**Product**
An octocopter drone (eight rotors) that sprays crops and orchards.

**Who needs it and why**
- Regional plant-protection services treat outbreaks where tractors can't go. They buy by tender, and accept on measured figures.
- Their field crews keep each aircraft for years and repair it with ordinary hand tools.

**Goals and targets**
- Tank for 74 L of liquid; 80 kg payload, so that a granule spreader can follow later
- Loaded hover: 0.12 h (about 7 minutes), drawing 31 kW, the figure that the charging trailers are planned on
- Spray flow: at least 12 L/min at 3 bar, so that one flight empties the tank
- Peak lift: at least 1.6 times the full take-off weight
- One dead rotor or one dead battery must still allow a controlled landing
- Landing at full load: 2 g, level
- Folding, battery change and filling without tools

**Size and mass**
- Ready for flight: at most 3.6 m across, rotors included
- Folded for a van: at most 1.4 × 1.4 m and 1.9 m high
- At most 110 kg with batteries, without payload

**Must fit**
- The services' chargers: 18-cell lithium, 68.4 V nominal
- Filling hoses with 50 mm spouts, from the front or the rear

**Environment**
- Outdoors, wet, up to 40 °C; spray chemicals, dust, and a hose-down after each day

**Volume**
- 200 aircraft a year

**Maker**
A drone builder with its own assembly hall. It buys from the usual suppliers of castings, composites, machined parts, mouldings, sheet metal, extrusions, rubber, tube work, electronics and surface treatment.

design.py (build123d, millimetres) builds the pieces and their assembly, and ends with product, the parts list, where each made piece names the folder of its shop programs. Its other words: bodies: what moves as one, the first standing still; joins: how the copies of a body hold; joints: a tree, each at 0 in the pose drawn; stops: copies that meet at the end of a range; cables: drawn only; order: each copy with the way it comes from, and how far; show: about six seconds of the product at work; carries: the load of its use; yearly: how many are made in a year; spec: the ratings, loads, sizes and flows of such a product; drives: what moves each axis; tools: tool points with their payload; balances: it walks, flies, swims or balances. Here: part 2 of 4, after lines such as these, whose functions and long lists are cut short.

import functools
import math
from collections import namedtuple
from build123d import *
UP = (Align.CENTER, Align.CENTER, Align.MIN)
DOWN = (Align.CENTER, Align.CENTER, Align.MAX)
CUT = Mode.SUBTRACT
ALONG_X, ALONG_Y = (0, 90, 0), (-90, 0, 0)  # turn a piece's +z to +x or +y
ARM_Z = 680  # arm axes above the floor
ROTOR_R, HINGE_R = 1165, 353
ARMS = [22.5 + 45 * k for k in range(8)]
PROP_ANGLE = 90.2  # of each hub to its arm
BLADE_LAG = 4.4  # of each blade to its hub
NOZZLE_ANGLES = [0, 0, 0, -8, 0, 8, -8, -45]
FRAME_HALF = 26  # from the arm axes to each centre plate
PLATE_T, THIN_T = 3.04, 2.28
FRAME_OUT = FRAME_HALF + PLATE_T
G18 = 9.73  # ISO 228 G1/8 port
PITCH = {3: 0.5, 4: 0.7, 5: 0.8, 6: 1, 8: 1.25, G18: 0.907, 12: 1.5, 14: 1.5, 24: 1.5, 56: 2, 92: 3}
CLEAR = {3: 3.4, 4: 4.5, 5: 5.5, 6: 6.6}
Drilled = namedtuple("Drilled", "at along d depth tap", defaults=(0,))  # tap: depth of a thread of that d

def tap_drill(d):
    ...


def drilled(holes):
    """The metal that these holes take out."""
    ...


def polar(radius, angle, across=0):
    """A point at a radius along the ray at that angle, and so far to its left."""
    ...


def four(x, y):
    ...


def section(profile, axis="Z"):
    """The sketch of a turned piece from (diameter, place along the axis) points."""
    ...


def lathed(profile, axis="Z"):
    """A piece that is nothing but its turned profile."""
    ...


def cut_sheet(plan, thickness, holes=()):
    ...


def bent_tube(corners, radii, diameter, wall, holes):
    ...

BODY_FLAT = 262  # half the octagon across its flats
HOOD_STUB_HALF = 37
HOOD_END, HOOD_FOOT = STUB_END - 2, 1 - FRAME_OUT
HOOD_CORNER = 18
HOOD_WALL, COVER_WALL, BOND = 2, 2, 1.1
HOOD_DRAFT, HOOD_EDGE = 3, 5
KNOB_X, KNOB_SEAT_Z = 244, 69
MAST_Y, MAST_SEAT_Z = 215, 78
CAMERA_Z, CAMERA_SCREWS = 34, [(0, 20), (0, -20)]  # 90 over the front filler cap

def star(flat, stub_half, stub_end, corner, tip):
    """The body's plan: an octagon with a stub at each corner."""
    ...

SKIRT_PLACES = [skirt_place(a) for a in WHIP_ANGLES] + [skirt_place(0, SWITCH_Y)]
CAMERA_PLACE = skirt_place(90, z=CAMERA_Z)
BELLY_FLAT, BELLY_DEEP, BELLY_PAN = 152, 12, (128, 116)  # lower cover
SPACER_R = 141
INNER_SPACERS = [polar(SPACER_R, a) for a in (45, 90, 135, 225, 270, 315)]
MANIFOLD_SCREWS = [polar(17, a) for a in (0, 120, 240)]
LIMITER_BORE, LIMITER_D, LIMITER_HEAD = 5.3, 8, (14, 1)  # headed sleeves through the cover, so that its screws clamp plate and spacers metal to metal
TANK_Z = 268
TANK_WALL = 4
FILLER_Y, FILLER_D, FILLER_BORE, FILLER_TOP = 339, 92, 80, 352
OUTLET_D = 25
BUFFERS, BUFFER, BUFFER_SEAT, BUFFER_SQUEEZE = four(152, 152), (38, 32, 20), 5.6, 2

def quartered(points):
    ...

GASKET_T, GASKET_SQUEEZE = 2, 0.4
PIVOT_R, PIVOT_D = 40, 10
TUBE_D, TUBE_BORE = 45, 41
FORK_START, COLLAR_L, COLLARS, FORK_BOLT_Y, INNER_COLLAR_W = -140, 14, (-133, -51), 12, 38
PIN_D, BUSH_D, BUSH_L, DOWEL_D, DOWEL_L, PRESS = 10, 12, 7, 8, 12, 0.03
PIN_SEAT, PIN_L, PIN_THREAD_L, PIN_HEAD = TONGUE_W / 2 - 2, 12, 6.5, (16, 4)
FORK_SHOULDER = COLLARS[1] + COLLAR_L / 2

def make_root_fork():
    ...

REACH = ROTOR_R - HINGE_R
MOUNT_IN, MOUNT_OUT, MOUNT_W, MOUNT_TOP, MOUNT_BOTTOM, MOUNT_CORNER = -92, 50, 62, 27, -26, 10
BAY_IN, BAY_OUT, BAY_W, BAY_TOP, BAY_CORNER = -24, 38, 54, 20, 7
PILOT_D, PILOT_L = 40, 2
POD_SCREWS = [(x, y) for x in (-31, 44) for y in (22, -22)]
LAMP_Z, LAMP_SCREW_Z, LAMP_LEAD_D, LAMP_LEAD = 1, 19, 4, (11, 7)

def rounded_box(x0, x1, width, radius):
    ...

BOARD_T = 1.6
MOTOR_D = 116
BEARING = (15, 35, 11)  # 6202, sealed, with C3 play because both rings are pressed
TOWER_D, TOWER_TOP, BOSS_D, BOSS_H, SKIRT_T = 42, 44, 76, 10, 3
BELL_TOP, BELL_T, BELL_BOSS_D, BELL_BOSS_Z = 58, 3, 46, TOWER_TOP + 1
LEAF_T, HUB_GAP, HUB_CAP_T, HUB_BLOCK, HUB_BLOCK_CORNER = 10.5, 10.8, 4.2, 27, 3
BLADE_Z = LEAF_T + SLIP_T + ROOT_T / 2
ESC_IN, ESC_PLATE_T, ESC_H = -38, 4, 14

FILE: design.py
# The controller is plugged while it hangs under its bay; the leads' slack then lies over it and in the tube
ESC_SOCKET_X, ESC_SOCKET_L, ESC_PLUG_L, ESC_PLUG_H = 20, 16, 14, 11
POWER_WAY, PHASE_WAY = (-12, 26), (14, 20)  # y and width of each plug
# The pod is the controller's heat sink: upright fins, open to the downwash above and below, that end under the motor's rim
# Both faces of the controller's plate take heat-conducting paste, toward the mount and toward the pod
FIN_COUNT, FIN_FIRST, FIN_PITCH, FIN_T, FIN_ROOT_R = 10, -19, 5.7, 1.2, 0.8
FIN_X = [FIN_FIRST + k * FIN_PITCH for k in range(FIN_COUNT)]
FIN_REACH, FIN_RISE = MOTOR_D / 2 - 1, 20  # the fins rise beside the mount
POD_FLANGE_T, POD_H, POD_WALL, POD_FLOOR, POD_SOCKET_H = 3, 40, 2, 2.5, 3
POD_L, POD_INSIDE, POD_CORE = FIN_RISE + POD_H + POD_SOCKET_H, 35, 28
POD_SEAT_W, POD_ROOM_W = MOUNT_W + 1, POD_INSIDE - 1  # for the controller's plate and for its capacitors
POD_EAR_R, POD_EAR_ROOT = 4.5, 1.5
POD_EAR_X = (FIN_X[0] - POD_EAR_ROOT, FIN_X[-1] + POD_EAR_ROOT)
POD_SOCKET_PLAY, POD_SOCKET_L, POD_SOCKET_R = 0.4, 30, 5
POD_EAR_HOLES = [Drilled((x, y, 0), (0, 0, -1), CLEAR[4], POD_FLANGE_T) for x, y in POD_SCREWS]
POD_POST_HOLE = Drilled((0, 0, -POD_H), (0, 0, 1), CLEAR[6], POD_FLOOR)
POD_Z = MOUNT_BOTTOM - ESC_PLATE_T
POST_Z, POST_L, POST_HEX, POST_HEX_L, POST_THREAD, POST_THREAD_L, POST_BORE, PORT_Z = POD_Z - POD_H, 100, 22.225, 42, 14, 26, 8, -30
POST_HOLES = [Drilled((0, 0, 0), (0, 0, -1), 6, 15, 12), Drilled((0, 0, -POST_L), (0, 0, 1), POST_BORE, POST_L + PORT_Z + 5), Drilled((-POST_HEX / 2, 0, PORT_Z), (1, 0, 0), G18, 11, 8)]
TEE_L, TEE_D, TEE_FLAT, TEE_THREAD, TEE_THREAD_L, TEE_BOSS_D, TEE_BOSS_H = 228, 28, 13.2, 24, 12, 20, 26
TEE_CORE = (tap_drill(TEE_THREAD), 20.2)  # the side cores at the mouths and where they meet
TEE_Z = POST_Z - POST_L + 13 - TEE_BOSS_H
TEE_HOLES = [Drilled((s * TEE_L / 2, 0, 0), (-s, 0, 0), TEE_THREAD, TEE_THREAD_L + 3, TEE_THREAD_L) for s in (1, -1)] + [Drilled((0, 0, TEE_BOSS_H), (0, 0, -1), POST_THREAD, 25, 22)]
CLIP_X, HOSE_D, HOSE_Z = (300, 560), 8, -30
SEAL_NUT = (22, 11)
NOZZLE_NUT, NOZZLE_STUD, NOZZLE_LEG = (30, 7), 11, 21  # each nozzle is turned until its tip points down, then locked and sealed by this nut


def esc_plate():
    with BuildSketch(mode=Mode.PRIVATE) as plan:
        add(rounded_box(ESC_IN, MOUNT_OUT, MOUNT_W, MOUNT_CORNER))
        with Locations(*POD_SCREWS):
            Circle(CLEAR[4] / 2, mode=CUT)
    return plan.sketch


def esc_nose(y, width):
    """A plug's nose, with one corner off as its key."""
    with BuildSketch(Plane.YZ.offset(ESC_SOCKET_X), mode=Mode.PRIVATE) as nose:
        with Locations((y, ESC_H + ESC_PLUG_H / 2)):
            Rectangle(width - 3, ESC_PLUG_H - 3)
        chamfer(nose.vertices().group_by(Axis.Y)[-1].sort_by(Axis.X)[0], 2.5)
    return nose.sketch


def esc_plug(y, width):
    with BuildPart() as plug:
        with Locations((ESC_SOCKET_X - ESC_PLUG_L / 2, y, ESC_H)):
            Box(ESC_PLUG_L, width, ESC_PLUG_H, align=UP)
        extrude(esc_nose(y, width), amount=ESC_SOCKET_L - 4, dir=(1, 0, 0))
    return plug.part


def make_speed_controller():
    with BuildPart() as esc:
        extrude(esc_plate(), amount=-ESC_PLATE_T)
        extrude(rounded_box(BAY_IN + 1, BAY_OUT - 1, BAY_W - 2, BAY_CORNER), amount=ESC_H)
        for y, width in (POWER_WAY, PHASE_WAY):
            with BuildSketch(Plane.XY.offset(ESC_H)):
                with Locations((ESC_SOCKET_X + ESC_SOCKET_L / 2, y)):
                    Rectangle(ESC_SOCKET_L, width)
                add(rounded_box(BAY_IN + 1, BAY_OUT - 1, BAY_W - 2, BAY_CORNER), mode=Mode.INTERSECT)
            extrude(amount=ESC_PLUG_H)
            extrude(esc_nose(y, width), amount=ESC_SOCKET_L - 4, dir=(1, 0, 0), mode=CUT)
        with Locations(*[(6, y, -ESC_PLATE_T - 7) for y in (-8, 8)]):
            Cylinder(7.5, 34, rotation=ALONG_X)  # its potted capacitors hang between the pod's walls
    return esc.part


def pod_plan():
    """The extruded profile: two finned walls with a lug at each end, joined by a core."""
    wall_y = (POD_INSIDE + POD_WALL) / 2
    with BuildSketch(mode=Mode.PRIVATE) as plan:
        with Locations(((FIN_X[0] + FIN_X[-1]) / 2, wall_y)):
            Rectangle(FIN_X[-1] - FIN_X[0], POD_WALL)
        for x in FIN_X:
            with Locations((x, POD_INSIDE / 2)):
                SlotOverall(math.sqrt(FIN_REACH ** 2 - x ** 2) - POD_INSIDE / 2, FIN_T, rotation=90, align=(Align.MIN, Align.CENTER))
        for (x, y), end, turn in zip(POD_SCREWS[::2], (FIN_X[0], FIN_X[-1]), (0, 180)):
            with Locations(Pos(x, y) * Rot(0, 0, turn)):
                Circle(POD_EAR_R)
                Rectangle(abs(end - x), 2 * POD_EAR_R, align=(Align.MIN, Align.CENTER))
        fillet([v for v in plan.vertices() if wall_y < v.Y < FIN_REACH / 2 and FIN_X[0] - FIN_T < v.X < FIN_X[-1] + FIN_T], FIN_ROOT_R)
        mirror(about=Plane.XZ)
        Rectangle(POD_CORE, POD_INSIDE)
    return plan.sketch


def pod_socket():
    """Its sides take two flats of the post and keep it from turning."""
    with BuildSketch(mode=Mode.PRIVATE) as plan:
        RectangleRounded(POST_HEX + POD_SOCKET_PLAY, POD_SOCKET_L, POD_SOCKET_R)
    return plan.sketch


def make_pod():
    with BuildPart() as pod:
        extrude(Pos(0, 0, FIN_RISE) * pod_plan(), amount=POD_L, dir=(0, 0, -1))
        Box(MOTOR_D, POD_SEAT_W, FIN_RISE, align=UP, mode=CUT)
        Box(MOTOR_D, POD_ROOM_W, POD_H - POD_FLOOR, align=DOWN, mode=CUT)  # leaves a floor of the core
        for x, side in zip(POD_EAR_X, (Align.MAX, Align.MIN)):
            with Locations((x, 0, -POD_FLANGE_T)):
                Box(MOTOR_D, MOUNT_W, POD_L, align=(side, Align.CENTER, Align.MAX), mode=CUT)  # leaves an ear of each lug
        extrude(Pos(0, 0, -POD_H) * pod_socket(), amount=-POD_SOCKET_H, mode=CUT)
        add(drilled(POD_EAR_HOLES + [POD_POST_HOLE]), mode=CUT)
    return pod.part


def make_drop_post():
    with BuildPart() as post:
        with BuildSketch():
            RegularPolygon(POST_HEX / 2, 6, major_radius=False, rotation=30)
        extrude(amount=-POST_HEX_L)
        revolve(section([(0, -POST_HEX_L), (POST_THREAD, -POST_HEX_L), (POST_THREAD, 1 - POST_L), (POST_THREAD - 2, -POST_L), (0, -POST_L)]))
        add(drilled(POST_HOLES), mode=CUT)
    return post.part


def tee_core():
    """The +x half of the tee's passage."""
    mouth, middle = TEE_CORE
    return lathed([(0, 0), (middle, 0), (mouth, TEE_L / 2), (0, TEE_L / 2)], "X")


def tee_blank():
    with BuildPart(mode=Mode.PRIVATE) as tee:
        Cylinder(TEE_D / 2, TEE_L, rotation=ALONG_X)
        with Locations((0, 0, TEE_FLAT)):
            Box(TEE_L - 2 * TEE_THREAD_L - 6, TEE_D, 5, align=UP, mode=CUT)
        Cone(TEE_BOSS_D / 2 + 0.5, TEE_BOSS_D / 2, TEE_BOSS_H, align=UP)
        add([tee_core(), tee_core().rotate(Axis.Z, 180)], mode=CUT)
        with Locations((0, 0, TEE_BOSS_H)):
            Cone(tap_drill(POST_THREAD) / 2 - 0.5, tap_drill(POST_THREAD) / 2 - 0.1, TEE_BOSS_H - 2, align=DOWN, mode=CUT)
    return tee.part


def make_nozzle_tee():
    with BuildPart() as tee:
        add(tee_blank())
        add(drilled(TEE_HOLES), mode=CUT)
    return tee.part


def make_nozzle():
    """Pressure nozzle: body, drip valve at its end, cap and fan tip below."""
    with BuildPart() as nozzle:
        revolve(section([(0, -NOZZLE_STUD), (TEE_THREAD, -NOZZLE_STUD), (TEE_THREAD, 10), (26, 11), (26, 25), (31, 26), (31, 37), (27, 44), (17, 49), (4, 50), (3, 57), (0, 57)], "X"), Axis.X)
        with Locations((NOZZLE_LEG, 0, 0)):
            add(lathed([(0, 0), (16, 0), (16, -17), (25, -17), (25, -30), (12, -31), (9, -37), (0, -37)]))
            with Locations((0, 0, -24)):
                Box(5, 34, 11)  # wings of the bayonet cap
        add(drilled([Drilled((-NOZZLE_STUD, 0, 0), (1, 0, 0), 9, 37), Drilled((NOZZLE_LEG, 0, 0), (0, 0, -1), 7, 33), Drilled((NOZZLE_LEG, 0, -30), (0, 0, -1), 2, 8)]), mode=CUT)
    return nozzle.part


def make_hose_clip():
    with BuildPart() as clip:
        with BuildSketch(Plane.YZ):
            with Locations((0, HOSE_Z + 1.5)):
                RectangleRounded(14, 16, 3)
            Circle(TUBE_D / 2, mode=CUT)
            with Locations((0, HOSE_Z)):
                Circle(HOSE_D / 2 + 0.2, mode=CUT)
                Rectangle(5, 20, align=(Align.CENTER, Align.MAX), mode=CUT)
        extrude(amount=9, both=True)
    return clip.part


PLATE_FLAT, PLATE_STUB_HALF, HATCH_FLAT = 252, 29, 126
RIM_GAP, RIM_SEAL, RIM_SEAL_T = HOOD_WALL + 1.5, (HOOD_WALL - 0.3, 11.5), 2  # inward from the hood's outline: the bottom plate, and both edges of the lip that seals it
WINDOW_R, WINDOW = 181, (54, 92)
KEY_POST = (0, -MAST_Y)  # the aerial's stud lands on this post if the hood is put on back to front
FORK_BOLTS = [polar(HINGE_R + x, a, y) for a in ARMS for x in COLLARS for y in (FORK_BOLT_Y, -FORK_BOLT_Y)]
HANGER_X, HANGER_Y = polar(HINGE_R + COLLARS[1], ARMS[0], FORK_BOLT_Y)
LOWER_BOLTS = [p for p in FORK_BOLTS if math.dist((abs(p[0]), abs(p[1])), (HANGER_X, HANGER_Y)) > 1]
SPACERS = INNER_SPACERS + [(KNOB_X, 0), (-KNOB_X, 0)]
SPACER_D = 11.112
GROMMET_R, PACK_GROMMET, UNIT_GROMMET = 190, (40, 15, (-8.2, 8.2), 0.45), (22, 4.5, (-6, 0, 6), 0)  # hole; diameter of the leads, their places across and their lean
LEG_Y, LEG_BOLT_X = 237, (26, 68)
HOOP_D, HOOP_WALL, HOOP_Y, HOOP_Z = 22.225, 2.1, 89, ARM_Z - 55
HOOP_CLAMP_X, HOOP_SCREW_Y = 235, 17.5
HOOP_SCREWS = [(x, y + s * HOOP_SCREW_Y) for x, y in four(HOOP_CLAMP_X, HOOP_Y) for s in (1, -1)]
LEG_BOLTS = [p for x in LEG_BOLT_X for p in four(x, LEG_Y)]
BUS_R, BUS_BORE, BUS_TAB_R, BUS_POSTS, INSERT_L = 85, 110, 42, (15, 28), 6
BUS_ANGLES = [(270, 30, 150), (90, 210, 330)]
BUS_Z = [h - FRAME_HALF for h in BUS_POSTS]
BUS_FEET = [polar(BUS_TAB_R, a) for angles in BUS_ANGLES for a in angles]
LUG_X, LUG_Y, LUG_TAB_W, CLINCH_HOLE = 102, 14, 24, 8.7
LUG_T, LUG_W, LUG_TUBE, LUG_END = 3.6, 21, 15, 42
TAP_R, TAP_Y = 70, 5  # each arm's socket is screwed to both bars; the upper one lies turned over, so that the two screws stand apart
FEED_ANGLES, FEED_T, FEED_END, FEED_LIFT = (150, 210), 0.8, (16, 44), (2.4, 9)  # the hub board's minus and plus lie under the screws of these two insulators
PLATE_DOWELS = [Drilled((*polar(HINGE_R + COLLARS[0], a), PLATE_T), (0, 0, -1), DOWEL_D + 0.03, PLATE_T) for a in ARMS]


def inside_hood(inset):
    return star(BODY_FLAT - inset, HOOD_STUB_HALF - inset, HOOD_END, HOOD_CORNER + inset, 2)


def plate_plan(top):
    with BuildSketch() as plan:
        add(star(PLATE_FLAT, PLATE_STUB_HALF, HINGE_R + FORK_SHOULDER, 20, 5) if top else inside_hood(RIM_GAP))
        with Locations(*FORK_BOLTS, *([] if top else LEG_BOLTS + BUFFERS)):
            Circle(CLEAR[6] / 2, mode=CUT)
        with Locations(*SPACERS, *([KEY_POST] if top else HOOP_SCREWS)):
            Circle(CLEAR[5] / 2, mode=CUT)
        if top:
            with BuildSketch(mode=CUT) as hatch:
                RegularPolygon(HATCH_FLAT, 8, major_radius=False, rotation=22.5)
                fillet(hatch.vertices(), 20)
            with PolarLocations(WINDOW_R, 8):
                RectangleRounded(*WINDOW, 14, mode=CUT)
        else:
            for angle, grommet_sizes in ((0, PACK_GROMMET), (90, UNIT_GROMMET)):
                with PolarLocations(GROMMET_R, 2, angle):
                    Circle(grommet_sizes[0] / 2, mode=CUT)
            with Locations(*BUS_FEET):
                Circle(CLEAR[4] / 2, mode=CUT)
            with PolarLocations(88, 8, 22.5):
                Circle(28, mode=CUT)
    return plan.sketch


def make_bottom_plate():
    return cut_sheet(plate_plan(False), PLATE_T, PLATE_DOWELS)


def make_top_plate():
    return cut_sheet(plate_plan(True), PLATE_T, PLATE_DOWELS)


def rim_seal_plan():
    """Lies on the bottom plate's rim from one arm seal to the next, and wipes the hood."""
    end = HINGE_R + FORK_SHOULDER
    with BuildSketch() as plan:
        add(inside_hood(RIM_SEAL[0]))
        add(inside_hood(RIM_SEAL[1]), mode=CUT)
        Polygon((0, 0), polar(end, -ARMS[0]), (end / math.cos(math.radians(ARMS[0])), 0), polar(end, ARMS[0]), align=None, mode=Mode.INTERSECT)
    return plan.sketch


def make_rim_seal():
    return cut_sheet(rim_seal_plan(), RIM_SEAL_T)


def end_taps(length, d, depth):
    return [Drilled((0, 0, z), (0, 0, s), d, depth + 3 * PITCH[d], depth) for z, s in ((0, 1), (length, -1))]


def pillar(length, d, depth):
    """Round bar, tapped at both ends."""
    with BuildPart() as bar:
        Cylinder(SPACER_D / 2, length, align=UP)
        chamfer(bar.edges().filter_by(GeomType.CIRCLE), 0.4)
        add(drilled(end_taps(length, d, depth)), mode=CUT)
    return bar.part


def make_frame_spacer():
    return pillar(2 * FRAME_HALF, 5, 13)


HOOD_POST_L = KNOB_SEAT_Z - HOOD_WALL - FRAME_OUT


def make_hood_post():
    return pillar(HOOD_POST_L, 5, 12)


def busbar_plan():
    with BuildSketch() as plan:
        RegularPolygon(BUS_R, 8, major_radius=False)
        fillet(plan.vertices(), 6)
        tabs = [(LUG_Y, LUG_X), (-LUG_Y, -LUG_X)]  # one for each pack; the upper bar lies turned over, so that the poles stand apart
        with Locations(*[(x, y - math.copysign(15, y)) for x, y in tabs]):
            SlotCenterToCenter(30, LUG_TAB_W, rotation=90)
        with Locations(*tabs):
            Circle(CLINCH_HOLE / 2, mode=CUT)
        Circle(BUS_BORE / 2, mode=CUT)
        with PolarLocations(BUS_TAB_R + 8, 3):
            SlotCenterToCenter(16, 16)
        with PolarLocations(BUS_TAB_R, 3):
            Circle(CLEAR[4] / 2, mode=CUT)
        with Locations(*[polar(TAP_R, a, TAP_Y) for a in ARMS]):
            Circle(CLEAR[5] / 2, mode=CUT)
    return plan.sketch


def make_busbar():
    return cut_sheet(busbar_plan(), PLATE_T)


def make_cable_lug():
    with BuildPart() as lug:
        with BuildSketch():
            Circle(LUG_W / 2)
            Rectangle(LUG_W / 2 + 0.1, LUG_W, align=(Align.MIN, Align.CENTER))
            Circle(3.2, mode=CUT)
        extrude(amount=LUG_T)
        for x, width, height, corner in ((LUG_W / 2, LUG_W, LUG_T, 0.5), (LUG_END - 21, LUG_TUBE, LUG_TUBE, LUG_TUBE / 2 - 0.1)):
            with BuildSketch(Plane.YZ.offset(x)):
                RectangleRounded(width, height, corner, align=(Align.CENTER, Align.MIN))
        loft()
        add(drilled([Drilled((LUG_END, 0, LUG_TUBE / 2), (-1, 0, 0), LUG_TUBE, 21)]))
        add(drilled([Drilled((LUG_END, 0, LUG_TUBE / 2), (-1, 0, 0), 11.5, 20)]), mode=CUT)
    return lug.part


def feed_terminal(end, barrel, lift):
    """A ring tongue, cranked up to a barrel that lies along +x."""
    with BuildPart() as terminal:
        with BuildSketch():
            Circle(4)
            Rectangle(7, 4, align=(Align.MIN, Align.CENTER))
            Circle(2.15, mode=CUT)
        extrude(amount=FEED_T)
        with Locations((7, 0, 0)):
            Box(FEED_T, 4, lift, align=UP)
        add(drilled([Drilled((7, 0, lift), (1, 0, 0), barrel, end - 7)]))
    return terminal.part


def make_clinch_nut():
    return lathed([(6, -0.9), (CLINCH_HOLE, -0.9), (CLINCH_HOLE, 0), (11, 0), (11, 4), (6, 4)])


def make_insulator(height):
    with BuildPart() as post:
        with BuildSketch():
            RegularPolygon(5, 6, major_radius=False)
        extrude(amount=height)
        add(drilled([Drilled((0, 0, z), (0, 0, s), 4, INSERT_L) for z, s in ((0, 1), (height, -1))]), mode=CUT)
    return post.part


# ---- landing gear: the loop on the +x side, in the aircraft's coordinates
SKID_D, SKID_WALL, SKID_X, SKID_BENDS = 31.75, 2.8, 445, (75, 1500, 64, 64, 1500, 75)
SKID_FOOT_Y, SKID_FOOT_H = 373, 28  # bolted rubber feet spring the landing and keep the skids from spreading; they lie under the tubes
SKID_Z = SKID_FOOT_H + SKID_D / 2
SOCKET_SIDE, SOCKET_WALL, SOCKET_L = 38.1, 3, 280
LEG_Z = ARM_Z - FRAME_OUT - SOCKET_SIDE / 2
LEG = [(8, LEG_Y, LEG_Z), (193, LEG_Y, LEG_Z), (316, 370, 350), (SKID_X, 468, SKID_Z)]
SKID_PATH = LEG + [(x, -y, z) for x, y, z in LEG[::-1]]
SKID_HOLES = [Drilled((x, y, LEG_Z + SKID_D / 2), (0, 0, -1), CLEAR[6], SKID_D) for x in LEG_BOLT_X for y in (LEG_Y, -LEG_Y)]
SKID_HOLES += [Drilled((SKID_X, y, SKID_FOOT_H + SKID_D), (0, 0, -1), CLEAR[6], SKID_D) for y in (SKID_FOOT_Y, -SKID_FOOT_Y)]
SKID_HOLES += [Drilled((SKID_X, 0, SKID_FOOT_H), (0, 0, 1), 4, SKID_WALL + 1)]  # drain
SOCKET_HOLES = [Drilled((s * x, 0, SOCKET_SIDE / 2), (0, 0, -1), CLEAR[6], SOCKET_SIDE) for x in LEG_BOLT_X for s in (1, -1)]


def square_tube(side, wall, length, holes):
    with BuildPart() as tube:
        with BuildSketch(Plane.YZ):
            Rectangle(side, side)
            Rectangle(side - 2 * wall, side - 2 * wall, mode=CUT)
        extrude(amount=length / 2, both=True)
        add(drilled(holes), mode=CUT)
    return tube.part


def make_skid():
    return bent_tube(SKID_PATH, SKID_BENDS, SKID_D, SKID_WALL, SKID_HOLES)


def make_skid_foot():
    """z from the floor; an M6 insert is moulded in under its saddle."""
    with BuildPart() as foot:
        revolve(section([(0, 0), (25, 0), (28, 2), (30, SKID_FOOT_H + 6), (0, SKID_FOOT_H + 6)]))
        with Locations((0, 0, SKID_Z)):
            Cylinder(SKID_D / 2, 40, rotation=ALONG_Y, mode=CUT)
        add(drilled([Drilled((0, 0, SKID_Z), (0, 0, -1), 6, SKID_D / 2 + 9)]), mode=CUT)
    return foot.part


def make_leg_socket():
    return square_tube(SOCKET_SIDE, SOCKET_WALL, SOCKET_L, SOCKET_HOLES)


# ---- battery trays: the +x one, z from its underside
HOOP_X, HOOP_BENDS, TRAY_Z = 400, (60, 60), 340
SADDLE_H = ARM_Z - FRAME_OUT - HOOP_Z  # from its foot to the tube's axis
SADDLE_W, SADDLE_L, SADDLE_LIP, SADDLE_WASHER_T = 32, 24, 4, 1.5
HOOP_CLAMP_W, HOOP_CLAMP_GAP, HOOP_CAP_EAR, HOOP_CAP_WALL = 48, 1, 6, 3  # the hoops are clamped to the frame, undrilled where they bend most
TRAY_IN, TRAY_OUT, TRAY_HALF, TRAY_LIP = HOOP_X + SADDLE_H, 575, 188, 18
TRAY_BOLT_Z = (40, 150)
LATTICE_X, LATTICE_W, LATTICE_Y, LATTICE_H, LATTICE_BAR = 501, 88, 82, 154, 18
TOP_SLOT_X, TOP_SLOT = 440, (6, 60)
# The pack slides in like a drawer, onto its plug and four foam pads, and a sprung pin in the floor catches it
PACK, PACK_GAP, PACK_PAD, PACK_OVERRUN = (135, 338, 170), 4.3, (15, 40, 6), 0.5
PACK_X, TRAY_H = TRAY_IN + THIN_T + PACK_GAP + PACK[0] / 2, PACK[2] + PACK_GAP + 2 * THIN_T
PACK_PLUG, PLUG_NOSE, PLUG_IN, PLUG_BACK, PLUG_SCREW_Z = (-148, 90), (24, 56), 17, 42, 38
WALL_T, WALL_R, WALL_Y, WALL_X, WALL_RELIEF = 1.9, 2, PACK[1] / 2 + 2, (433, 546), 1.5
FLARE_X, FLARE_L, FLARE_ANGLE = 556, 20, 30
RIVET_HOLE, TRAY_RIVETS = 4.1, [(x, 181) for x in (445, 535)]
LATCH_BLOCK, LATCH_THREAD_L, LATCH_PIN, LATCH_TRAVEL, LATCH_SCREW_Y = (31.75, 40, 12.7), 20, 6, 6, 14
LATCH_X, LATCH_Z = TRAY_OUT - THIN_T - LATCH_BLOCK[0] / 2, THIN_T - 0.3 - LATCH_THREAD_L  # the block's underside
LATCH_SCREW_Z = LATCH_Z + LATCH_BLOCK[2] / 2

LATCH_HOLES = ([Drilled((0, 0, 0), (0, 0, 1), 12, LATCH_BLOCK[2], LATCH_BLOCK[2])]
               + [Drilled((LATCH_BLOCK[0] / 2, y, LATCH_BLOCK[2] / 2), (-1, 0, 0), 4, 13, 10) for y in (LATCH_SCREW_Y, -LATCH_SCREW_Y)])
TRAY_HOLES = [Drilled((TRAY_OUT, y, LATCH_SCREW_Z), (-1, 0, 0), CLEAR[4], THIN_T) for y in (LATCH_SCREW_Y, -LATCH_SCREW_Y)]
BEND_R = 3.2
HOOP_PATH = [(HOOP_X, 0, TRAY_Z + 18), (HOOP_X, 0, HOOP_Z), (-HOOP_X, 0, HOOP_Z), (-HOOP_X, 0, TRAY_Z + 18)]
HOOP_HOLES = [Drilled((s * (HOOP_X + HOOP_D / 2), 0, TRAY_Z + z), (-s, 0, 0), CLEAR[6], HOOP_D) for s in (1, -1) for z in TRAY_BOLT_Z]
SADDLE_HOLES = [Drilled((0, 0, 0), (0, 0, 1), CLEAR[6], SADDLE_H - 5)]
HOOP_CLAMP_H = SADDLE_H - HOOP_CLAMP_GAP / 2
HOOP_CLAMP_HOLES = [Drilled((0, y, 0), (0, 0, 1), 5, HOOP_CLAMP_H, HOOP_CLAMP_H) for y in (HOOP_SCREW_Y, -HOOP_SCREW_Y)]
HOOP_CAP_HOLES = [Drilled((0, y, HOOP_CLAMP_GAP / 2), (0, 0, 1), CLEAR[5], HOOP_CAP_EAR) for y in (HOOP_SCREW_Y, -HOOP_SCREW_Y)]


def make_tray_hoop():
    return bent_tube(HOOP_PATH, HOOP_BENDS, HOOP_D, HOOP_WALL, HOOP_HOLES)


def saddle_plan():
    with BuildSketch(mode=Mode.PRIVATE) as plan:
        Rectangle(SADDLE_W, SADDLE_H - SADDLE_LIP, align=(Align.CENTER, Align.MIN))
        with Locations((0, SADDLE_H)):
            Circle(HOOP_D / 2, mode=CUT)
        fillet([v for v in plan.vertices() if abs(v.X) > SADDLE_W / 2 - 0.1], 2)
    return plan.sketch


def make_saddle():
    with BuildPart() as saddle:
        extrude(Plane.YZ * saddle_plan(), amount=SADDLE_L / 2, both=True)
        add(drilled(SADDLE_HOLES), mode=CUT)
    return saddle.part


def hoop_clamp_plan():
    with BuildSketch(mode=Mode.PRIVATE) as plan:
        Rectangle(HOOP_CLAMP_W, HOOP_CLAMP_H, align=(Align.CENTER, Align.MIN))
        with Locations((0, SADDLE_H)):
            Circle(HOOP_D / 2, mode=CUT)
        fillet([v for v in plan.vertices() if abs(v.X) > HOOP_CLAMP_W / 2 - 0.1], 1)
        with Locations((0, 7.5)):
            RectangleRounded(22, 9, 3, mode=CUT)
    return plan.sketch


def make_hoop_clamp():
    with BuildPart() as clamp:
        extrude(Plane.YZ * hoop_clamp_plan(), amount=SADDLE_L / 2, both=True)
        add(drilled(HOOP_CLAMP_HOLES), mode=CUT)
    return clamp.part


def hoop_cap_plan():
    """From the tube's axis."""
    with BuildSketch(mode=Mode.PRIVATE) as plan:
        Circle(HOOP_D / 2 + HOOP_CAP_WALL)
        with Locations((0, HOOP_CLAMP_GAP / 2)):
            Rectangle(HOOP_CLAMP_W, HOOP_D, align=(Align.CENTER, Align.MAX), mode=CUT)
            RectangleRounded(HOOP_CLAMP_W, HOOP_CAP_EAR, 1, align=(Align.CENTER, Align.MIN))
        Circle(HOOP_D / 2, mode=CUT)
    return plan.sketch


def make_hoop_cap():
    with BuildPart() as cap:
        extrude(Plane.YZ * hoop_cap_plan(), amount=SADDLE_L / 2, both=True)
        add(drilled(HOOP_CAP_HOLES), mode=CUT)
    return cap.part


def saddle_washer(tube):
    """Spreads a nut's or a head's load round a tube; z from the tube's axis."""
    with BuildPart() as washer:
        with Locations((0, 0, tube / 2 + SADDLE_WASHER_T)):
            Cylinder(9, 5.5, align=DOWN)
        Cylinder(tube / 2, 30, rotation=ALONG_X, mode=CUT)
        Cylinder(3.2, 2 * tube, mode=CUT)
    return washer.part


def lattice():
    """The eight windows of a tray's floor or top."""
    with BuildSketch(mode=Mode.PRIVATE) as bay:
        Rectangle(LATTICE_W, LATTICE_H)
        for angle in (57, -57):
            Rectangle(2 * LATTICE_H, LATTICE_BAR, rotation=angle, mode=CUT)
        fillet(bay.vertices(), 2.5)
    return [Pos(LATTICE_X, y) * window for y in (LATTICE_Y, -LATTICE_Y) for window in bay.faces()]


def deck_holes(top):
    """All that is cut from a tray's top or floor."""
    with BuildSketch(mode=Mode.PRIVATE) as holes:
        add(lattice())
        with Locations(*[(x, s * y) for x, y in TRAY_RIVETS for s in (1, -1)]):
            Circle(RIVET_HOLE / 2)
        if top:
            with Locations((TOP_SLOT_X, 0)):
                with GridLocations(0, LATTICE_Y, 1, 4):
                    SlotOverall(*TOP_SLOT[::-1], rotation=90)
        else:
            with Locations((LATCH_X, 0)):
                Circle(6.25)
    return holes.sketch


def back_windows():
    """Openings in the tray's back wall, as (y, z)."""
    plug_y, plug_z = PACK_PLUG
    with BuildSketch(mode=Mode.PRIVATE) as windows:
        with Locations((0, TRAY_H / 2)):
            RectangleRounded(128, 130, 14)
        with Locations((140, TRAY_H / 2)):
            RectangleRounded(54, 130, 14)
        with Locations(PACK_PLUG):
            RectangleRounded(PLUG_NOSE[0] + 1, PLUG_NOSE[1] + 1, 6)
        with Locations(*[(plug_y, plug_z + s * PLUG_SCREW_Z) for s in (1, -1)]):
            Circle(CLEAR[4] / 2)
        with Locations(*[(y, z) for y in (HOOP_Y, -HOOP_Y) for z in TRAY_BOLT_Z]):
            Circle(CLEAR[6] / 2)
    return windows.sketch


def folded(corners, thickness, radius):
    """The section of a bent strip, from the corners of the face that lies to its right."""
    ways = [(Vector(b) - Vector(a)).normalized() for a, b in zip(corners, corners[1:])]
    lefts = [Vector(-w.Y, w.X) for w in ways]
    shifts = [lefts[0], *[(a + b) / (1 + a.dot(b)) for a, b in zip(lefts, lefts[1:])], lefts[-1]]
    other = [Vector(c) + shift * thickness for c, shift in zip(corners, shifts)]
    with BuildSketch(mode=Mode.PRIVATE) as strip:
        Polygon(*corners, *[(p.X, p.Y) for p in other[::-1]], align=None)
        for into, out, *pair in zip(ways, ways[1:], corners[1:], other[1:]):
            for point, r in zip(pair[::1 if into.cross(out).Z > 0 else -1], (radius + thickness, radius)):
                fillet(strip.vertices().sort_by_distance(Vector(point))[0], r)
    return strip.sketch


def make_battery_tray():
    """Top, back wall and floor in one; the lips round its mouth lead the pack in."""
    lip = TRAY_OUT - THIN_T
    with BuildPart() as tray:
        profile = folded([(lip, TRAY_H + TRAY_LIP), (lip, TRAY_H), (TRAY_IN, TRAY_H), (TRAY_IN, 0), (lip, 0), (lip, -TRAY_LIP)], THIN_T, BEND_R)
        extrude(Plane.XZ * profile, amount=TRAY_HALF, both=True)
        extrude(deck_holes(False), amount=THIN_T, dir=(0, 0, 1), mode=CUT)
        extrude(Pos(0, 0, TRAY_H) * deck_holes(True), amount=THIN_T, dir=(0, 0, -1), mode=CUT)
        extrude(Plane.YZ.offset(TRAY_IN) * back_windows(), amount=THIN_T, dir=(1, 0, 0), mode=CUT)
        add(drilled(TRAY_HOLES), mode=CUT)
    return tray.part


WALL_HALF = TRAY_H / 2 - THIN_T
WALL_TONGUE = WALL_HALF - WALL_T - WALL_R - WALL_RELIEF  # half the height of its flared end
WALL_HOLES = [Drilled((x, y, s * WALL_HALF), (0, 0, -s), RIVET_HOLE, WALL_T) for x, y in TRAY_RIVETS for s in (1, -1)]


def wall_windows():
    with BuildSketch(mode=Mode.PRIVATE) as windows:
        with Locations(*[(sum(WALL_X) / 2, z) for z in (39, -39)]):
            RectangleRounded(80, 58, 14)
    return windows.sketch


def make_tray_wall():
    """Braces a tray's end and guides the pack; z from its middle."""
    dx, dy = polar(FLARE_L, FLARE_ANGLE)
    with BuildPart() as wall:
        channel = folded([(TRAY_HALF, WALL_HALF), (WALL_Y, WALL_HALF), (WALL_Y, -WALL_HALF), (TRAY_HALF, -WALL_HALF)], WALL_T, WALL_R)
        extrude(Plane.YZ.offset(WALL_X[0]) * channel, amount=WALL_X[1] - WALL_X[0], dir=(1, 0, 0))
        extrude(folded([(WALL_X[1], WALL_Y), (FLARE_X, WALL_Y), (FLARE_X + dx, WALL_Y + dy)], WALL_T, WALL_R), amount=WALL_TONGUE, both=True)
        extrude(Plane.XZ.offset(-WALL_Y) * wall_windows(), amount=WALL_T, dir=(0, 1, 0), mode=CUT)
        add(drilled(WALL_HOLES), mode=CUT)
    return wall.part


def make_tray_rivet():
    back = -THIN_T - WALL_T
    return lathed([(0, 1.7), (4.4, 1.5), (8.4, 0.6), (8.4, 0), (4, 0), (4, back), (5.4, back), (5.8, back - 1.6), (4.3, back - 4), (3.7, back - 5.6), (0, back - 5.6)])


def make_latch_block():
    with BuildPart() as block:
        Box(*LATCH_BLOCK, align=UP)
        add(drilled(LATCH_HOLES), mode=CUT)
    return block.part


def make_latch_body():
    """Index plunger: its hexagon seats on z = 0, thread and pin point to -z."""
    with BuildPart() as body:
        Cylinder(6, LATCH_THREAD_L, align=DOWN)
        chamfer(body.edges().group_by(Axis.Z)[0], 0.9)
        with BuildSketch():
            RegularPolygon(7, 6, major_radius=False)
        extrude(amount=7)
        Cylinder(LATCH_PIN / 2 + 0.03, 4 * LATCH_THREAD_L, mode=CUT)
    return body.part


def make_latch_pin():
    tip = -LATCH_THREAD_L - LATCH_TRAVEL
    return lathed([(0, tip), (LATCH_PIN - 1, tip), (LATCH_PIN, tip + 0.5), (LATCH_PIN, 7.3), (15.5, 7.3), (16, 14), (23.5, 20.5), (25, 23), (23, 25.5), (14, 30), (0, 31.3)])


def make_battery():
    """The pack: a socket toward the aircraft, a handle in its top and one in its outer face."""
    half, notch = PACK[0] / 2, LATCH_TRAVEL + 1
    with BuildPart() as pack:
        with BuildSketch():
            RectangleRounded(*PACK[:2], 6)
        extrude(amount=PACK[2])
        chamfer(pack.edges().group_by(Axis.Z)[0] + pack.edges().group_by(Axis.Z)[-1], 4)
        with BuildSketch(Plane.YZ.offset(-half)):
            with Locations((PACK_PLUG[0], PACK_PLUG[1] - THIN_T)):
                RectangleRounded(PLUG_NOSE[0] + 0.4, PLUG_NOSE[1] + 0.4, 6)
        extrude(amount=PLUG_IN + PACK_OVERRUN, mode=CUT)
        for face in (Plane.XY.offset(PACK[2]).rotated((0, 0, 90)), Plane.YZ.offset(half).shift_origin((half, 0, PACK[2] / 2))):
            with BuildSketch(face):
                RectangleRounded(116, 76, 10)
            extrude(amount=-36, mode=CUT)
            with BuildSketch(face):
                Rectangle(116, 20)
            extrude(amount=-10)  # the grip
        with Locations(*[(half, s * y, PACK[2] / 2) for y in range(80, 141, 20) for s in (1, -1)]):
            Box(3, 8, 110, mode=CUT)  # cooling ribs
        with BuildSketch(Plane.XZ):
            Polygon((-half, 0), (22 - half, 0), (-half, notch), align=None)  # this ramp presses the latch down
            with Locations((LATCH_X - PACK_X - LATCH_PIN / 2, 0)):
                Rectangle(20, notch, align=(Align.MIN, Align.MIN))  # and it springs up in this notch
        extrude(amount=8, both=True, mode=CUT)
    return pack.part


def make_pack_pad():
    """Squeezed between the tray and the pack."""
    return cut_sheet(Rectangle(*PACK_PAD[:2]), PACK_PAD[2])


def make_tube_plug():
    bore = HOOP_D - 2 * HOOP_WALL + 0.06
    return lathed([(0, -3), (HOOP_D - 3, -3), (HOOP_D, -1.5), (HOOP_D, 0), (bore, 0), (bore, 9), (bore - 2, 10), (bore - 4, 10), (bore - 4, 0), (0, 0)])


def make_battery_plug():
    """Screwed to the back wall, which lies on z = 0; its nose points to -z and its y is upright."""
    with BuildPart() as plug:
        for width, height, length in ((*PLUG_NOSE, -THIN_T - PACK_GAP - PLUG_IN), (30, 2 * PLUG_SCREW_Z + 16, 8), (26, 58, PLUG_BACK)):
            with BuildSketch():
                RectangleRounded(width, height, 6)
            extrude(amount=length)
        chamfer(plug.edges().group_by(Axis.Z)[0], 3)
        add(drilled([Drilled((0, y, 0), (0, 0, 1), 4, 8) for y in (PLUG_SCREW_Z, -PLUG_SCREW_Z)]), mode=CUT)
    return plug.part


# ---- the tank's cradle and the spray deck
BEAM_SIDE, BEAM_WALL, BEAM_L, DECK_SCREW_X = 25.4, 2.1, 570, (-160, 0, 160)
HANGER_L, HANGER_IN = 435, 9.5  # threaded rods, screwed so far into the side forks; their nuts take up the moulding's scatter
BEAM_HOLES = ([Drilled((x, 0, BEAM_SIDE / 2), (0, 0, -1), CLEAR[6], BEAM_SIDE) for x in (HANGER_X, -HANGER_X)]
              + [Drilled((x, 0, -BEAM_SIDE / 2), (0, 0, 1), 3.3, BEAM_WALL + 1) for x in DECK_SCREW_X])
DECK_Z = TANK_Z - BEAM_SIDE - THIN_T
PUMP_AT, METER_AT, RADAR_AT = (-15, 188), (132, 188), (-145, 185)
PUMP_FEET, METER_FEET, RADAR_FEET = four(42, 38), [(0, 16), (0, -16)], [(0, 24), (0, -24)]
DECK_FEET = [(s * (at[0] + x), s * (at[1] + y)) for at, feet in ((PUMP_AT, PUMP_FEET), (METER_AT, METER_FEET), (RADAR_AT, RADAR_FEET)) for s in (1, -1) for x, y in feet]
MANIFOLD_H, MANIFOLD_STEM, MANIFOLD_DISC, MANIFOLD_PORT_Z, MANIFOLD_FLAT = 46, 48, 21, -35.5, 48
MANIFOLD_Z = ARM_Z - FRAME_OUT - BELLY_DEEP
MANIFOLD_PORTS = ARMS + [0, 180]
MANIFOLD_HOLES = ([Drilled((*polar(MANIFOLD_FLAT, a), MANIFOLD_PORT_Z), (*polar(-1, a), 0), G18, 11, 8) for a in MANIFOLD_PORTS]
                  + [Drilled((*polar(MANIFOLD_FLAT, a), MANIFOLD_PORT_Z), (*polar(-1, a), 0), 5, MANIFOLD_FLAT + 1) for a in MANIFOLD_PORTS]
                  + [Drilled((x, -y, 0), (0, 0, -1), 4, 14, 11) for x, y in MANIFOLD_SCREWS])


def make_beam():
    return square_tube(BEAM_SIDE, BEAM_WALL, BEAM_L, BEAM_HOLES)


def deck_plan():
    with BuildSketch() as plan:
        Polygon(*quartered([(185, 205), (150, 238)]), align=None)
        fillet(plan.vertices(), 15)
        RectangleRounded(340, 226, 15, mode=CUT)
        with Locations(*four(85, 160)):
            RectangleRounded(30, 36, 8, mode=CUT)
        with Locations(*DECK_FEET, *[(x, y) for x in DECK_SCREW_X for y in (HANGER_Y, -HANGER_Y)]):
            Circle(CLEAR[4] / 2, mode=CUT)
        with Locations(PUMP_AT, (-PUMP_AT[0], -PUMP_AT[1])):
            RectangleRounded(60, 60, 12, mode=CUT)
    return plan.sketch


def make_spray_deck():
    return cut_sheet(deck_plan(), THIN_T)


def manifold_plan():
    with BuildSketch(mode=Mode.PRIVATE) as plan:
        RegularPolygon(MANIFOLD_FLAT, 16, major_radius=False, rotation=11.25)
    return plan.sketch


def make_manifold():
    with BuildPart() as manifold:
        extrude(Pos(0, 0, -MANIFOLD_H) * manifold_plan(), amount=MANIFOLD_DISC)
        Cylinder(MANIFOLD_STEM / 2, MANIFOLD_H, align=DOWN)
        add(drilled(MANIFOLD_HOLES), mode=CUT)
    return manifold.part


def unit_threads(feet, d, depth):
    return [{"male": False, "d": d, "pitch": PITCH[d], "from": [x, y, 0], "to": [x, y, -depth]} for x, y in feet]


def foot_holes(feet, d, depth):
    return drilled([Drilled((x, y, 0), (0, 0, -1), d, depth) for x, y in feet])


PUMP_PORT_Z, TAIL_NUT = -38, (21, 14)


def make_pump():
    """It hangs from four rubber feet: motor to -x, diaphragm head to +x."""
    with BuildPart() as pump:
        with Locations(*[(x, y, 0) for x, y in PUMP_FEET]):
            Cylinder(8, 12, align=DOWN)
        with Locations((0, 0, -8)):
            Box(100, 92, 4, align=DOWN)
        with Locations((0, 0, PUMP_PORT_Z)):
            add(lathed([(0, -70), (48, -70), (56, -64), (56, 5), (64, 12), (64, 48), (52, 56), (16, 56), (16, 62), (9, 62), (9, 70), (0, 70)], "X"))
        add(drilled([Drilled((34, 0, PUMP_PORT_Z), (0, -1, 0), 13, 48), Drilled((34, -48, PUMP_PORT_Z), (0, 1, 0), *TAIL_NUT), Drilled((70, 0, PUMP_PORT_Z), (-1, 0, 0), 14, 9)]))
        add(drilled([Drilled((34, -48, PUMP_PORT_Z), (0, 1, 0), 10.5, 52), Drilled((70, 0, PUMP_PORT_Z), (-1, 0, 0), 6.5, 38)]) + foot_holes(PUMP_FEET, 4, 9), mode=CUT)
    return pump.part


def make_flow_meter():
    with BuildPart() as meter:
        with BuildSketch():
            RectangleRounded(44, 44, 6)
        extrude(amount=PUMP_PORT_Z - 14)
        with Locations((0, 0, PUMP_PORT_Z)):
            Cylinder(7, 72, rotation=ALONG_X)
            Cylinder(3.25, 72, rotation=ALONG_X, mode=CUT)
        add(foot_holes(METER_FEET, 4, 9), mode=CUT)
    return meter.part


def make_obstacle_radar():
    """Hangs from its foot and looks along +y."""
    with BuildPart() as radar:
        with BuildSketch():
            RectangleRounded(58, 70, 10)
        extrude(amount=-12)
        with BuildSketch(Plane.XZ.offset(-12)):
            with Locations((0, -38)):
                RectangleRounded(76, 54, 10)
        extrude(amount=-26, taper=4)
        add(foot_holes(RADAR_FEET, 4, 9), mode=CUT)
    return radar.part


def make_radar():
    """Looks down."""
    with BuildPart() as radar:
        with BuildSketch():
            RectangleRounded(58, 70, 10)
        extrude(amount=-44, taper=4)
        fillet(radar.edges().group_by(Axis.Z)[0], 5)
        add(foot_holes(RADAR_FEET, 4, 9), mode=CUT)
    return radar.part


def make_outlet_filter():
    """Spin-weld outlet with a filter bowl, a drain cock and two hose tails."""
    with BuildPart() as outlet:
        revolve(section([(18, TANK_WALL), (OUTLET_D, TANK_WALL), (OUTLET_D, 0), (50, 0), (50, -4), (40, -4), (40, -26), (46, -26), (46, -52), (38, -58), (0, -58), (0, -52), (30, -52), (30, -8), (18, -4)]))
        with Locations((0, 0, -16)):
            Cylinder(6.5, 84, rotation=ALONG_Y)
        add(drilled([Drilled((0, 42 * s, -16), (0, -s, 0), *TAIL_NUT) for s in (1, -1)]))
        add(drilled([Drilled((18, 0, -42), (1, 0, 0), 16, 34), Drilled((38, 0, -42), (0, 1, 0), 8, 14)]))
        with Locations((44, 16, -42)):
            Box(28, 4, 8)  # the cock's lever
        with Locations((0, 0, -16)):
            Cylinder(5.25, 84, rotation=ALONG_Y, mode=CUT)
        with Locations((0, 0, -8)):
            Cylinder(15, 20, align=DOWN, mode=CUT)
    return outlet.part


# ---- avionics on the top plate
SHELF_Z = FRAME_OUT + PLATE_T
SHELF_SCREWS = [p for p in INNER_SPACERS if abs(p[0]) > 1]
BOARD, BOARD_AT, BOARD_POST_H = (170, 84), (0, -43), 8
BOARD_HOLES = [(x, y) for x in (5 - BOARD[0] / 2, 0, BOARD[0] / 2 - 5) for y in (5 - BOARD[1] / 2, BOARD[1] / 2 - 5)]
PILOT_AT, PILOT_FEET, DAMPER_H = (0, 44), four(34, 20), 10
MODULE_AT, MODULE_FEET = [(72, 42), (-72, 42)], [(0, 30), (0, -30)]
SHELF_TAPS = [Drilled((at[0] + x, at[1] + y, PLATE_T), (0, 0, -1), 3, PLATE_T, PLATE_T)
              for at, feet in ((BOARD_AT, BOARD_HOLES), (PILOT_AT, PILOT_FEET), *[(m, MODULE_FEET) for m in MODULE_AT]) for x, y in feet]
# sockets on the hub board, from its middle
ARM_SOCKETS = [(x, -35) for x in (24.5, 10.5, -10.5, -24.5, -52.5, -38.5, 38.5, 52.5)]
SOCKETS = {"bus": (-77, 0), "pump 1": (-77, 20), "pump 2": (-77, -20), "pilot power": (15, 35), "pilot signals": (44, 35), "arming": (67, -24),
           "camera": (67, -12), "meter 1": (67, 3), "radar 1": (67, 20), "radio": (-11, 35), "meter 2": (-27, 35), "radar 2": (-45, 35)}


def shelf_plan():
    with BuildSketch() as plan:
        RectangleRounded(192, 174, 10)
        for angle in (45, -45):
            SlotCenterToCenter(2 * SPACER_R, 24, rotation=angle)
        with Locations(*SHELF_SCREWS):
            Circle(CLEAR[5] / 2, mode=CUT)
        with Locations(BOARD_AT):
            RectangleRounded(116, 52, 12, mode=CUT)
    return plan.sketch


def make_avionics_shelf():
    return cut_sheet(shelf_plan(), PLATE_T, SHELF_TAPS)


def make_hub_board():
    with BuildPart() as board:
        with BuildSketch():
            RectangleRounded(*BOARD, 3)
            with Locations(*BOARD_HOLES):
                Circle(1.6, mode=CUT)
        extrude(amount=BOARD_T)
    return board.part


def eared_box(length, width, height, feet):
    """A sealed electronics case on a flange."""
    with BuildPart() as case:
        with BuildSketch():
            RectangleRounded(length, width, 5)
        extrude(amount=height)
        chamfer(case.edges().group_by(Axis.Z)[-1], 2)
        with BuildSketch():
            RectangleRounded(max(length, 2 * feet[0][0] + 10), max(width, 2 * feet[0][1] + 10), 4)
            with Locations(*feet):
                Circle(CLEAR[3] / 2, mode=CUT)
        extrude(amount=3)
    return case.part


def make_flight_controller():
    return eared_box(58, 48, 22, PILOT_FEET)


def make_module():
    return eared_box(36, 50, 16, MODULE_FEET)


def standoff(d, height, across, stud, sides=6):
    """Stud below, tapped hole above."""
    with BuildPart() as post:
        with BuildSketch():
            RegularPolygon(across / 2, sides, major_radius=False) if sides else Circle(across / 2)
        extrude(amount=height)
        Cylinder(d / 2, stud, align=DOWN)
        with Locations((0, 0, height)):
            Cylinder(d / 2, min(height - 1.5, 8), align=DOWN, mode=CUT)
    return post.part


def standoff_threads(d, height, stud):
    return [{"male": True, "d": d, "pitch": PITCH[d], "from": [0, 0, 0], "to": [0, 0, -stud]},
            {"male": False, "d": d, "pitch": PITCH[d], "from": [0, 0, height], "to": [0, 0, height - min(height - 1.5, 8)]}]


PLUG_Z, PLUG_END, BUS_GAP = (BUS_Z[0] + PLATE_T + BUS_Z[1]) / 2, 140, BUS_Z[1] - BUS_Z[0] - PLATE_T
TAP_HOLES = [Drilled((TAP_R, s * TAP_Y, -s * BUS_GAP / 2), (0, 0, s), 5, 7) for s in (1, -1)]


def plug_nose():
    with BuildSketch(Plane.YZ.offset(BUS_R + 10), mode=Mode.PRIVATE) as nose:
        Polygon((-4, -10), (4, -10), (4, 7), (1.5, 10), (-1.5, 10), (-4, 7), align=None)  # it goes in one way only
    return nose.sketch


def make_arm_socket():
    """Its tongue lies between the busbars, with a tapped copper terminal in each face."""
    with BuildPart() as socket:
        with Locations((BUS_R + 12, 0, 0)):
            Box(24, 13, 25)
        with Locations((BUS_R, 0, 0)):
            Box(BUS_R - TAP_R + 7, 22, BUS_GAP, align=(Align.MAX, Align.CENTER, Align.CENTER))
        add(drilled(TAP_HOLES), mode=CUT)
        extrude(plug_nose(), amount=20, dir=(1, 0, 0), mode=CUT)
    return socket.part


def make_arm_plug():
    with BuildPart() as plug:
        extrude(plug_nose(), amount=20, dir=(1, 0, 0))
        with Locations(((BUS_R + 24 + PLUG_END) / 2, 0, 0)):
            Box(PLUG_END - BUS_R - 24, 13, 25)
    return plug.part


MAST_H, MAST_STUD, PUCK_D, PUCK_H = 48, 24, 68, 18


def make_satellite_aerial():
    """Its disc holds the compass too, 250 away from the busbars."""
    with BuildPart() as aerial:
        revolve(section([(0, -MAST_STUD), (12, -MAST_STUD), (12, 0), (24, 0), (24, 4), (14, 8), (14, MAST_H - 6), (PUCK_D - 8, MAST_H), (PUCK_D, MAST_H + 2), (PUCK_D, MAST_H + PUCK_H - 5),
                         (PUCK_D - 6, MAST_H + PUCK_H), (0, MAST_H + PUCK_H)]))
        add(drilled([Drilled((0, 0, MAST_H + 6), (*polar(1, 235), 0), 6, PUCK_D / 2 + 10)]))  # its connector
    return aerial.part


def make_whip():
    """Radio aerial with an elbow; z points out of the hood, x down."""
    with BuildPart() as whip:
        revolve(section([(0, -7), (6, -7), (6, 0), (9, 0), (9, 5), (6, 5), (6, 36), (0, 36)]))
        with Locations((0, 0, 35)):
            add(lathed([(0, -4), (7, -4), (7, 10), (5, 58), (0, 58)], "X"))
    return whip.part


def make_arming_switch():
    with BuildPart() as switch:
        revolve(section([(0, -HOOD_WALL), (6, -HOOD_WALL), (6, 7), (2.6, 7), (3.2, 22), (0, 22)]))
        with Locations((0, 0, -HOOD_WALL)):
            Box(12, 8, 10, align=DOWN)
    return switch.part


def make_camera():
    """Camera between two floodlights, all aimed 15 degrees down; z points out of the hood, x down."""
    aim = (math.sin(math.radians(15 + HOOD_DRAFT)), 0, math.cos(math.radians(15 + HOOD_DRAFT)))
    with BuildPart() as camera:
        add(drilled([Drilled((-2, y, 0), aim, d, length) for y, d, length in ((0, 26, 14), (0, 16, 27), (39, 24, 17), (-39, 24, 17))]))
        split(bisect_by=Plane.XY)
        with BuildSketch():
            RectangleRounded(34, 108, 6)
        extrude(amount=7)
        add(drilled([Drilled((x, y, 0), (0, 0, 1), 3, 5) for x, y in CAMERA_SCREWS]), mode=CUT)
    return camera.part


# ---- standard parts
CAP_HEADS = {3: (5.5, 3, 2.5), 4: (7, 4, 3), 5: (8.5, 5, 4), 6: (10, 6, 5)}  # ISO 4762: diameter, height, key
BUTTON_HEADS = {3: (5.7, 1.65, 2), 4: (7.6, 2.2, 2.5), 5: (9.5, 2.75, 3), 6: (10.5, 3.3, 4)}  # ISO 7380


def socket_screw(profile, top, key, deep):
    with BuildPart() as screw:
        revolve(section(profile))
        with BuildSketch(Plane.XY.offset(top)):
            RegularPolygon(key / 2, 6, major_radius=False)
        extrude(amount=-deep, mode=CUT)
    return screw.part


def shank(d, length):
    return [(0, -length), (0.8 * d, -length), (d, 0.1 * d - length), (d, 0)]


@functools.cache
def cap_screw(d, length):
    head, high, key = CAP_HEADS[d]
    return socket_screw(shank(d, length) + [(head, 0), (head, 0.9 * high), (0.9 * head, high), (0, high)], high, key, 0.55 * high)


@functools.cache
def button_screw(d, length):
    head, high, key = BUTTON_HEADS[d]
    return socket_screw(shank(d, length) + [(head, 0), (head, 0.15 * high), (0.9 * head, 0.4 * high), (0.5 * head, high), (0, high)], high, key, 0.6 * high)


def set_screw(d, length):
    return socket_screw(shank(d, length) + [(0, 0)], 0, d / 2, 0.6 * d)


def make_hinge_screw():
    head, high = PIN_HEAD
    top = PIN_L + high
    return socket_screw(shank(8, PIN_THREAD_L) + [(PIN_D, 0), (PIN_D, PIN_L), (head, PIN_L), (head, top - 0.6), (head - 1.2, top), (0, top)], top, 5, 3.5)


def make_limiter():
    head, high = LIMITER_HEAD
    top = HOOD_WALL + high
    return lathed([(LIMITER_BORE, 0), (LIMITER_D, 0), (LIMITER_D, HOOD_WALL), (head, HOOD_WALL), (head, top), (LIMITER_BORE, top)])


def disc_spring(bore, outside, thick, free):
    return lathed([(outside, 0), (outside, thick), (bore, free), (bore, free - thick)])


def make_tapping_screw():
    return lathed([(0, -9.5), (1, -9.5), (4.2, -6.2), (4.2, 0), (8, 0), (8, 1.8), (5.2, 3.1), (0, 3.1)])


def make_thumb_screw():
    return lathed(shank(5, 12) + [(10, 0), (10, 5), (19, 5), (20, 5.5), (20, 9.5), (18, 10.5), (9, 10.5), (7, 9.7), (0, 9.7)])


def nut(d, across, height, insert=0):
    with BuildPart() as piece:
        with BuildSketch():
            RegularPolygon(across / 2, 6, major_radius=False)
        extrude(amount=height)
        if insert:
            Cylinder(0.45 * across, height + insert, align=UP)
        Cylinder(d / 2, 40, mode=CUT)
    return piece.part


def make_push_in_fitting():
    with BuildPart() as fitting:
        revolve(section([(6, -6), (G18 - 1, -6), (G18, -5.5), (G18, 0), (13.8, 0), (13.8, 18.5), (12, 18.5), (12, 21), (HOSE_D + 0.2, 21), (HOSE_D + 0.2, 2.5), (6, 2.5)]))
        with BuildSketch():
            RegularPolygon(7, 6, major_radius=False)
            Circle(6, mode=CUT)
        extrude(amount=5)
    return fitting.part


def grommet(hole, lead, places, lean):
    """Seals a hole of the bottom plate round its leads."""
    with BuildPart() as seal:
        revolve(section([(0, -3), (hole + 6, -3), (hole + 6, 0), (hole, 0), (hole, PLATE_T), (hole + 6, PLATE_T), (hole + 6, PLATE_T + 3), (0, PLATE_T + 3)]))
        add(drilled([Drilled((10 * lean, y, PLATE_T / 2 - 10), (-lean, 0, 1), lead, 24) for y in places]), mode=CUT)
    return seal.part


def make_o_ring():
    with BuildPart() as seal:
        Torus(TUBE_D / 2 + 1, 1)
    return seal.part


def dowel(d, length):
    return lathed([(0, 0), (0.8 * d, 0), (d, 0.1 * d), (d, length - 0.1 * d), (0.8 * d, length), (0, length)])


# ---- places
FLIP = Rot(180, 0, 0)
FRAME = Pos(0, 0, ARM_Z)
BOTH = [Rot(0, 0, a) for a in (0, 180)]
HINGES = [FRAME * Rot(0, 0, a) * Pos(HINGE_R, 0, 0) for a in ARMS]
MOUNTS = [hinge * Pos(REACH, 0, 0) for hinge in HINGES]
MOTORS = [mount * Pos(0, 0, MOUNT_TOP) for mount in MOUNTS]
ROTORS = [motor * Rot(0, 0, PROP_ANGLE) for motor in MOTORS]
HUBS = [rotor * Pos(0, 0, BELL_TOP) for rotor in ROTORS]
PIVOTS = [hub * side * Pos(PIVOT_R, 0, LEAF_T) for hub in HUBS for side in BOTH]
PINS = [hinge * side * Pos(0, PIN_SEAT, 0) * Rot(*ALONG_Y) for hinge in HINGES for side in (Pos(), FLIP)]
BLADES = [pivot * Rot(0, 0, -BLADE_LAG) * Pos(-PIVOT_R, 0, BLADE_Z - LEAF_T) for pivot in PIVOTS]
LAMPS = [mount * Pos(MOUNT_OUT, 0, LAMP_Z) * Rot(*ALONG_X) for mount in MOUNTS]
TEES = [mount * Pos(0, 0, TEE_Z) * Rot(0, 0, turn - a) for mount, a, turn in zip(MOUNTS, ARMS, NOZZLE_ANGLES)]
MOUTHS = [tee * side * Pos(TEE_L / 2, 0, 0) for tee in TEES for side in BOTH]
CONTROLLERS = [mount * Pos(0, 0, MOUNT_BOTTOM) for mount in MOUNTS]
BEARING_Z = (-PILOT_L, TOWER_TOP - BEARING[2])
UNDER, OVER = FRAME * Pos(0, 0, -FRAME_OUT), FRAME * Pos(0, 0, FRAME_OUT)
FLOOR = FRAME * Pos(0, 0, -FRAME_HALF)
SHELF = FRAME * Pos(0, 0, SHELF_Z)
HUB_BOARD = SHELF * Pos(*BOARD_AT, BOARD_POST_H)
TRAYS = [side * Pos(0, 0, TRAY_Z) for side in BOTH]
TRAY_SADDLES = [tray * Pos(TRAY_IN, y, z) * Rot(0, -90, 0) for tray in TRAYS for y in (HOOP_Y, -HOOP_Y) for z in TRAY_BOLT_Z]
TRAY_WALLS = [tray * Pos(0, 0, TRAY_H / 2) * side for tray in TRAYS for side in (Pos(), FLIP)]
PACK_PLUGS = [tray * Pos(TRAY_IN, *PACK_PLUG) * Rot(0, -90, 0) * Rot(0, 0, 90) for tray in TRAYS]
PACK_PADS = [place for s in (1, -1) for place in (Pos(TRAY_IN + THIN_T, s * HOOP_Y, TRAY_H / 2) * Rot(*ALONG_X), Pos(TOP_SLOT_X + 10, s * LATTICE_Y, TRAY_H - THIN_T) * FLIP)]
LATCHES = [tray * Pos(LATCH_X, 0, LATCH_Z) for tray in TRAYS]
HOOP_CLAMPS = [UNDER * Pos(x, y, 0) * FLIP for x, y in four(HOOP_CLAMP_X, HOOP_Y)]
SKID_FEET = [Pos(x, y, 0) for x, y in four(SKID_X, SKID_FOOT_Y)]
HANGERS = four(HANGER_X, HANGER_Y)
SADDLE_GRIP = SADDLE_H + HOOP_D / 2 + SADDLE_WASHER_T
DECKS = [side * Pos(0, 0, DECK_Z) for side in BOTH]
FILLERS = [Pos(0, y, TANK_Z + FILLER_TOP) for y in (FILLER_Y, -FILLER_Y)]
PORTS = [Rot(0, 0, a) * Pos(MANIFOLD_FLAT, 0, MANIFOLD_Z + MANIFOLD_PORT_Z) * Rot(*ALONG_X) for a in MANIFOLD_PORTS]
CAMERA = FRAME * CAMERA_PLACE
MAST = FRAME * Pos(0, MAST_Y, MAST_SEAT_Z)
SKIRTS = [FRAME * place for place in SKIRT_PLACES]
BUS_POST_AT = [[FLOOR * Pos(*polar(BUS_TAB_R, a)) for a in angles] for angles in BUS_ANGLES]
BUSBARS = [FRAME * Pos(0, 0, BUS_Z[0]) * Rot(0, 0, BUS_ANGLES[0][0]), FRAME * Pos(0, 0, BUS_Z[1] + PLATE_T) * Rot(0, 0, BUS_ANGLES[1][0]) * FLIP]
BUS_TOPS = {a: FLOOR * Rot(0, 0, a) * Pos(BUS_TAB_R, 0, h + PLATE_T) for angles, h in zip(BUS_ANGLES, BUS_POSTS) for a in angles}
FEEDS = [BUS_TOPS[a] * side for a, side in zip(FEED_ANGLES, BOTH[::-1])]
TAPS = [FRAME * Rot(0, 0, a) * Pos(0, 0, PLUG_Z) for a in ARMS]
LUGS = [FRAME * side * Pos(LUG_X, y, z + PLATE_T) for side in BOTH for y, z in zip((-LUG_Y, LUG_Y), BUS_Z)]
CAPS = [filler * Pos(0, 0, GASKET_T - GASKET_SQUEEZE) for filler in FILLERS]


def copies(piece, places):
    return [place * piece for place in places]


def on_each(places, *spots):
    return [place * spot for place in places for spot in spots]


def spots(points, z=0, turn=Rot(0, 0, 0)):
    return [Pos(x, y, z) * turn for x, y in points]


if __name__ == "__main__":
    assembly = Compound(children=[
        UNDER * make_bottom_plate(),  # Bottom plate-1
        FRAME * Pos(0, 0, FRAME_HALF) * make_top_plate(),  # Top plate-1
        *copies(make_frame_spacer(), on_each([FLOOR], *spots(SPACERS))),  # Frame spacer
        *copies(make_limiter(), on_each([UNDER], *spots(INNER_SPACERS, 0, FLIP))),  # Compression limiter
        *copies(button_screw(5, 16), on_each([UNDER], *spots(INNER_SPACERS, -HOOD_WALL - LIMITER_HEAD[1], FLIP))),  # Lower cover screw
        *copies(button_screw(5, 12), on_each([UNDER], *spots(SPACERS[6:], 0, FLIP)) + on_each([OVER], *spots(INNER_SPACERS[1::3])) + on_each([OVER], *spots([KEY_POST], -PLATE_T, FLIP))),  # Spacer screw
        *copies(button_screw(5, 16), on_each([SHELF], *spots(SHELF_SCREWS))),  # Shelf screw
        *copies(make_root_fork(), HINGES),  # Root fork
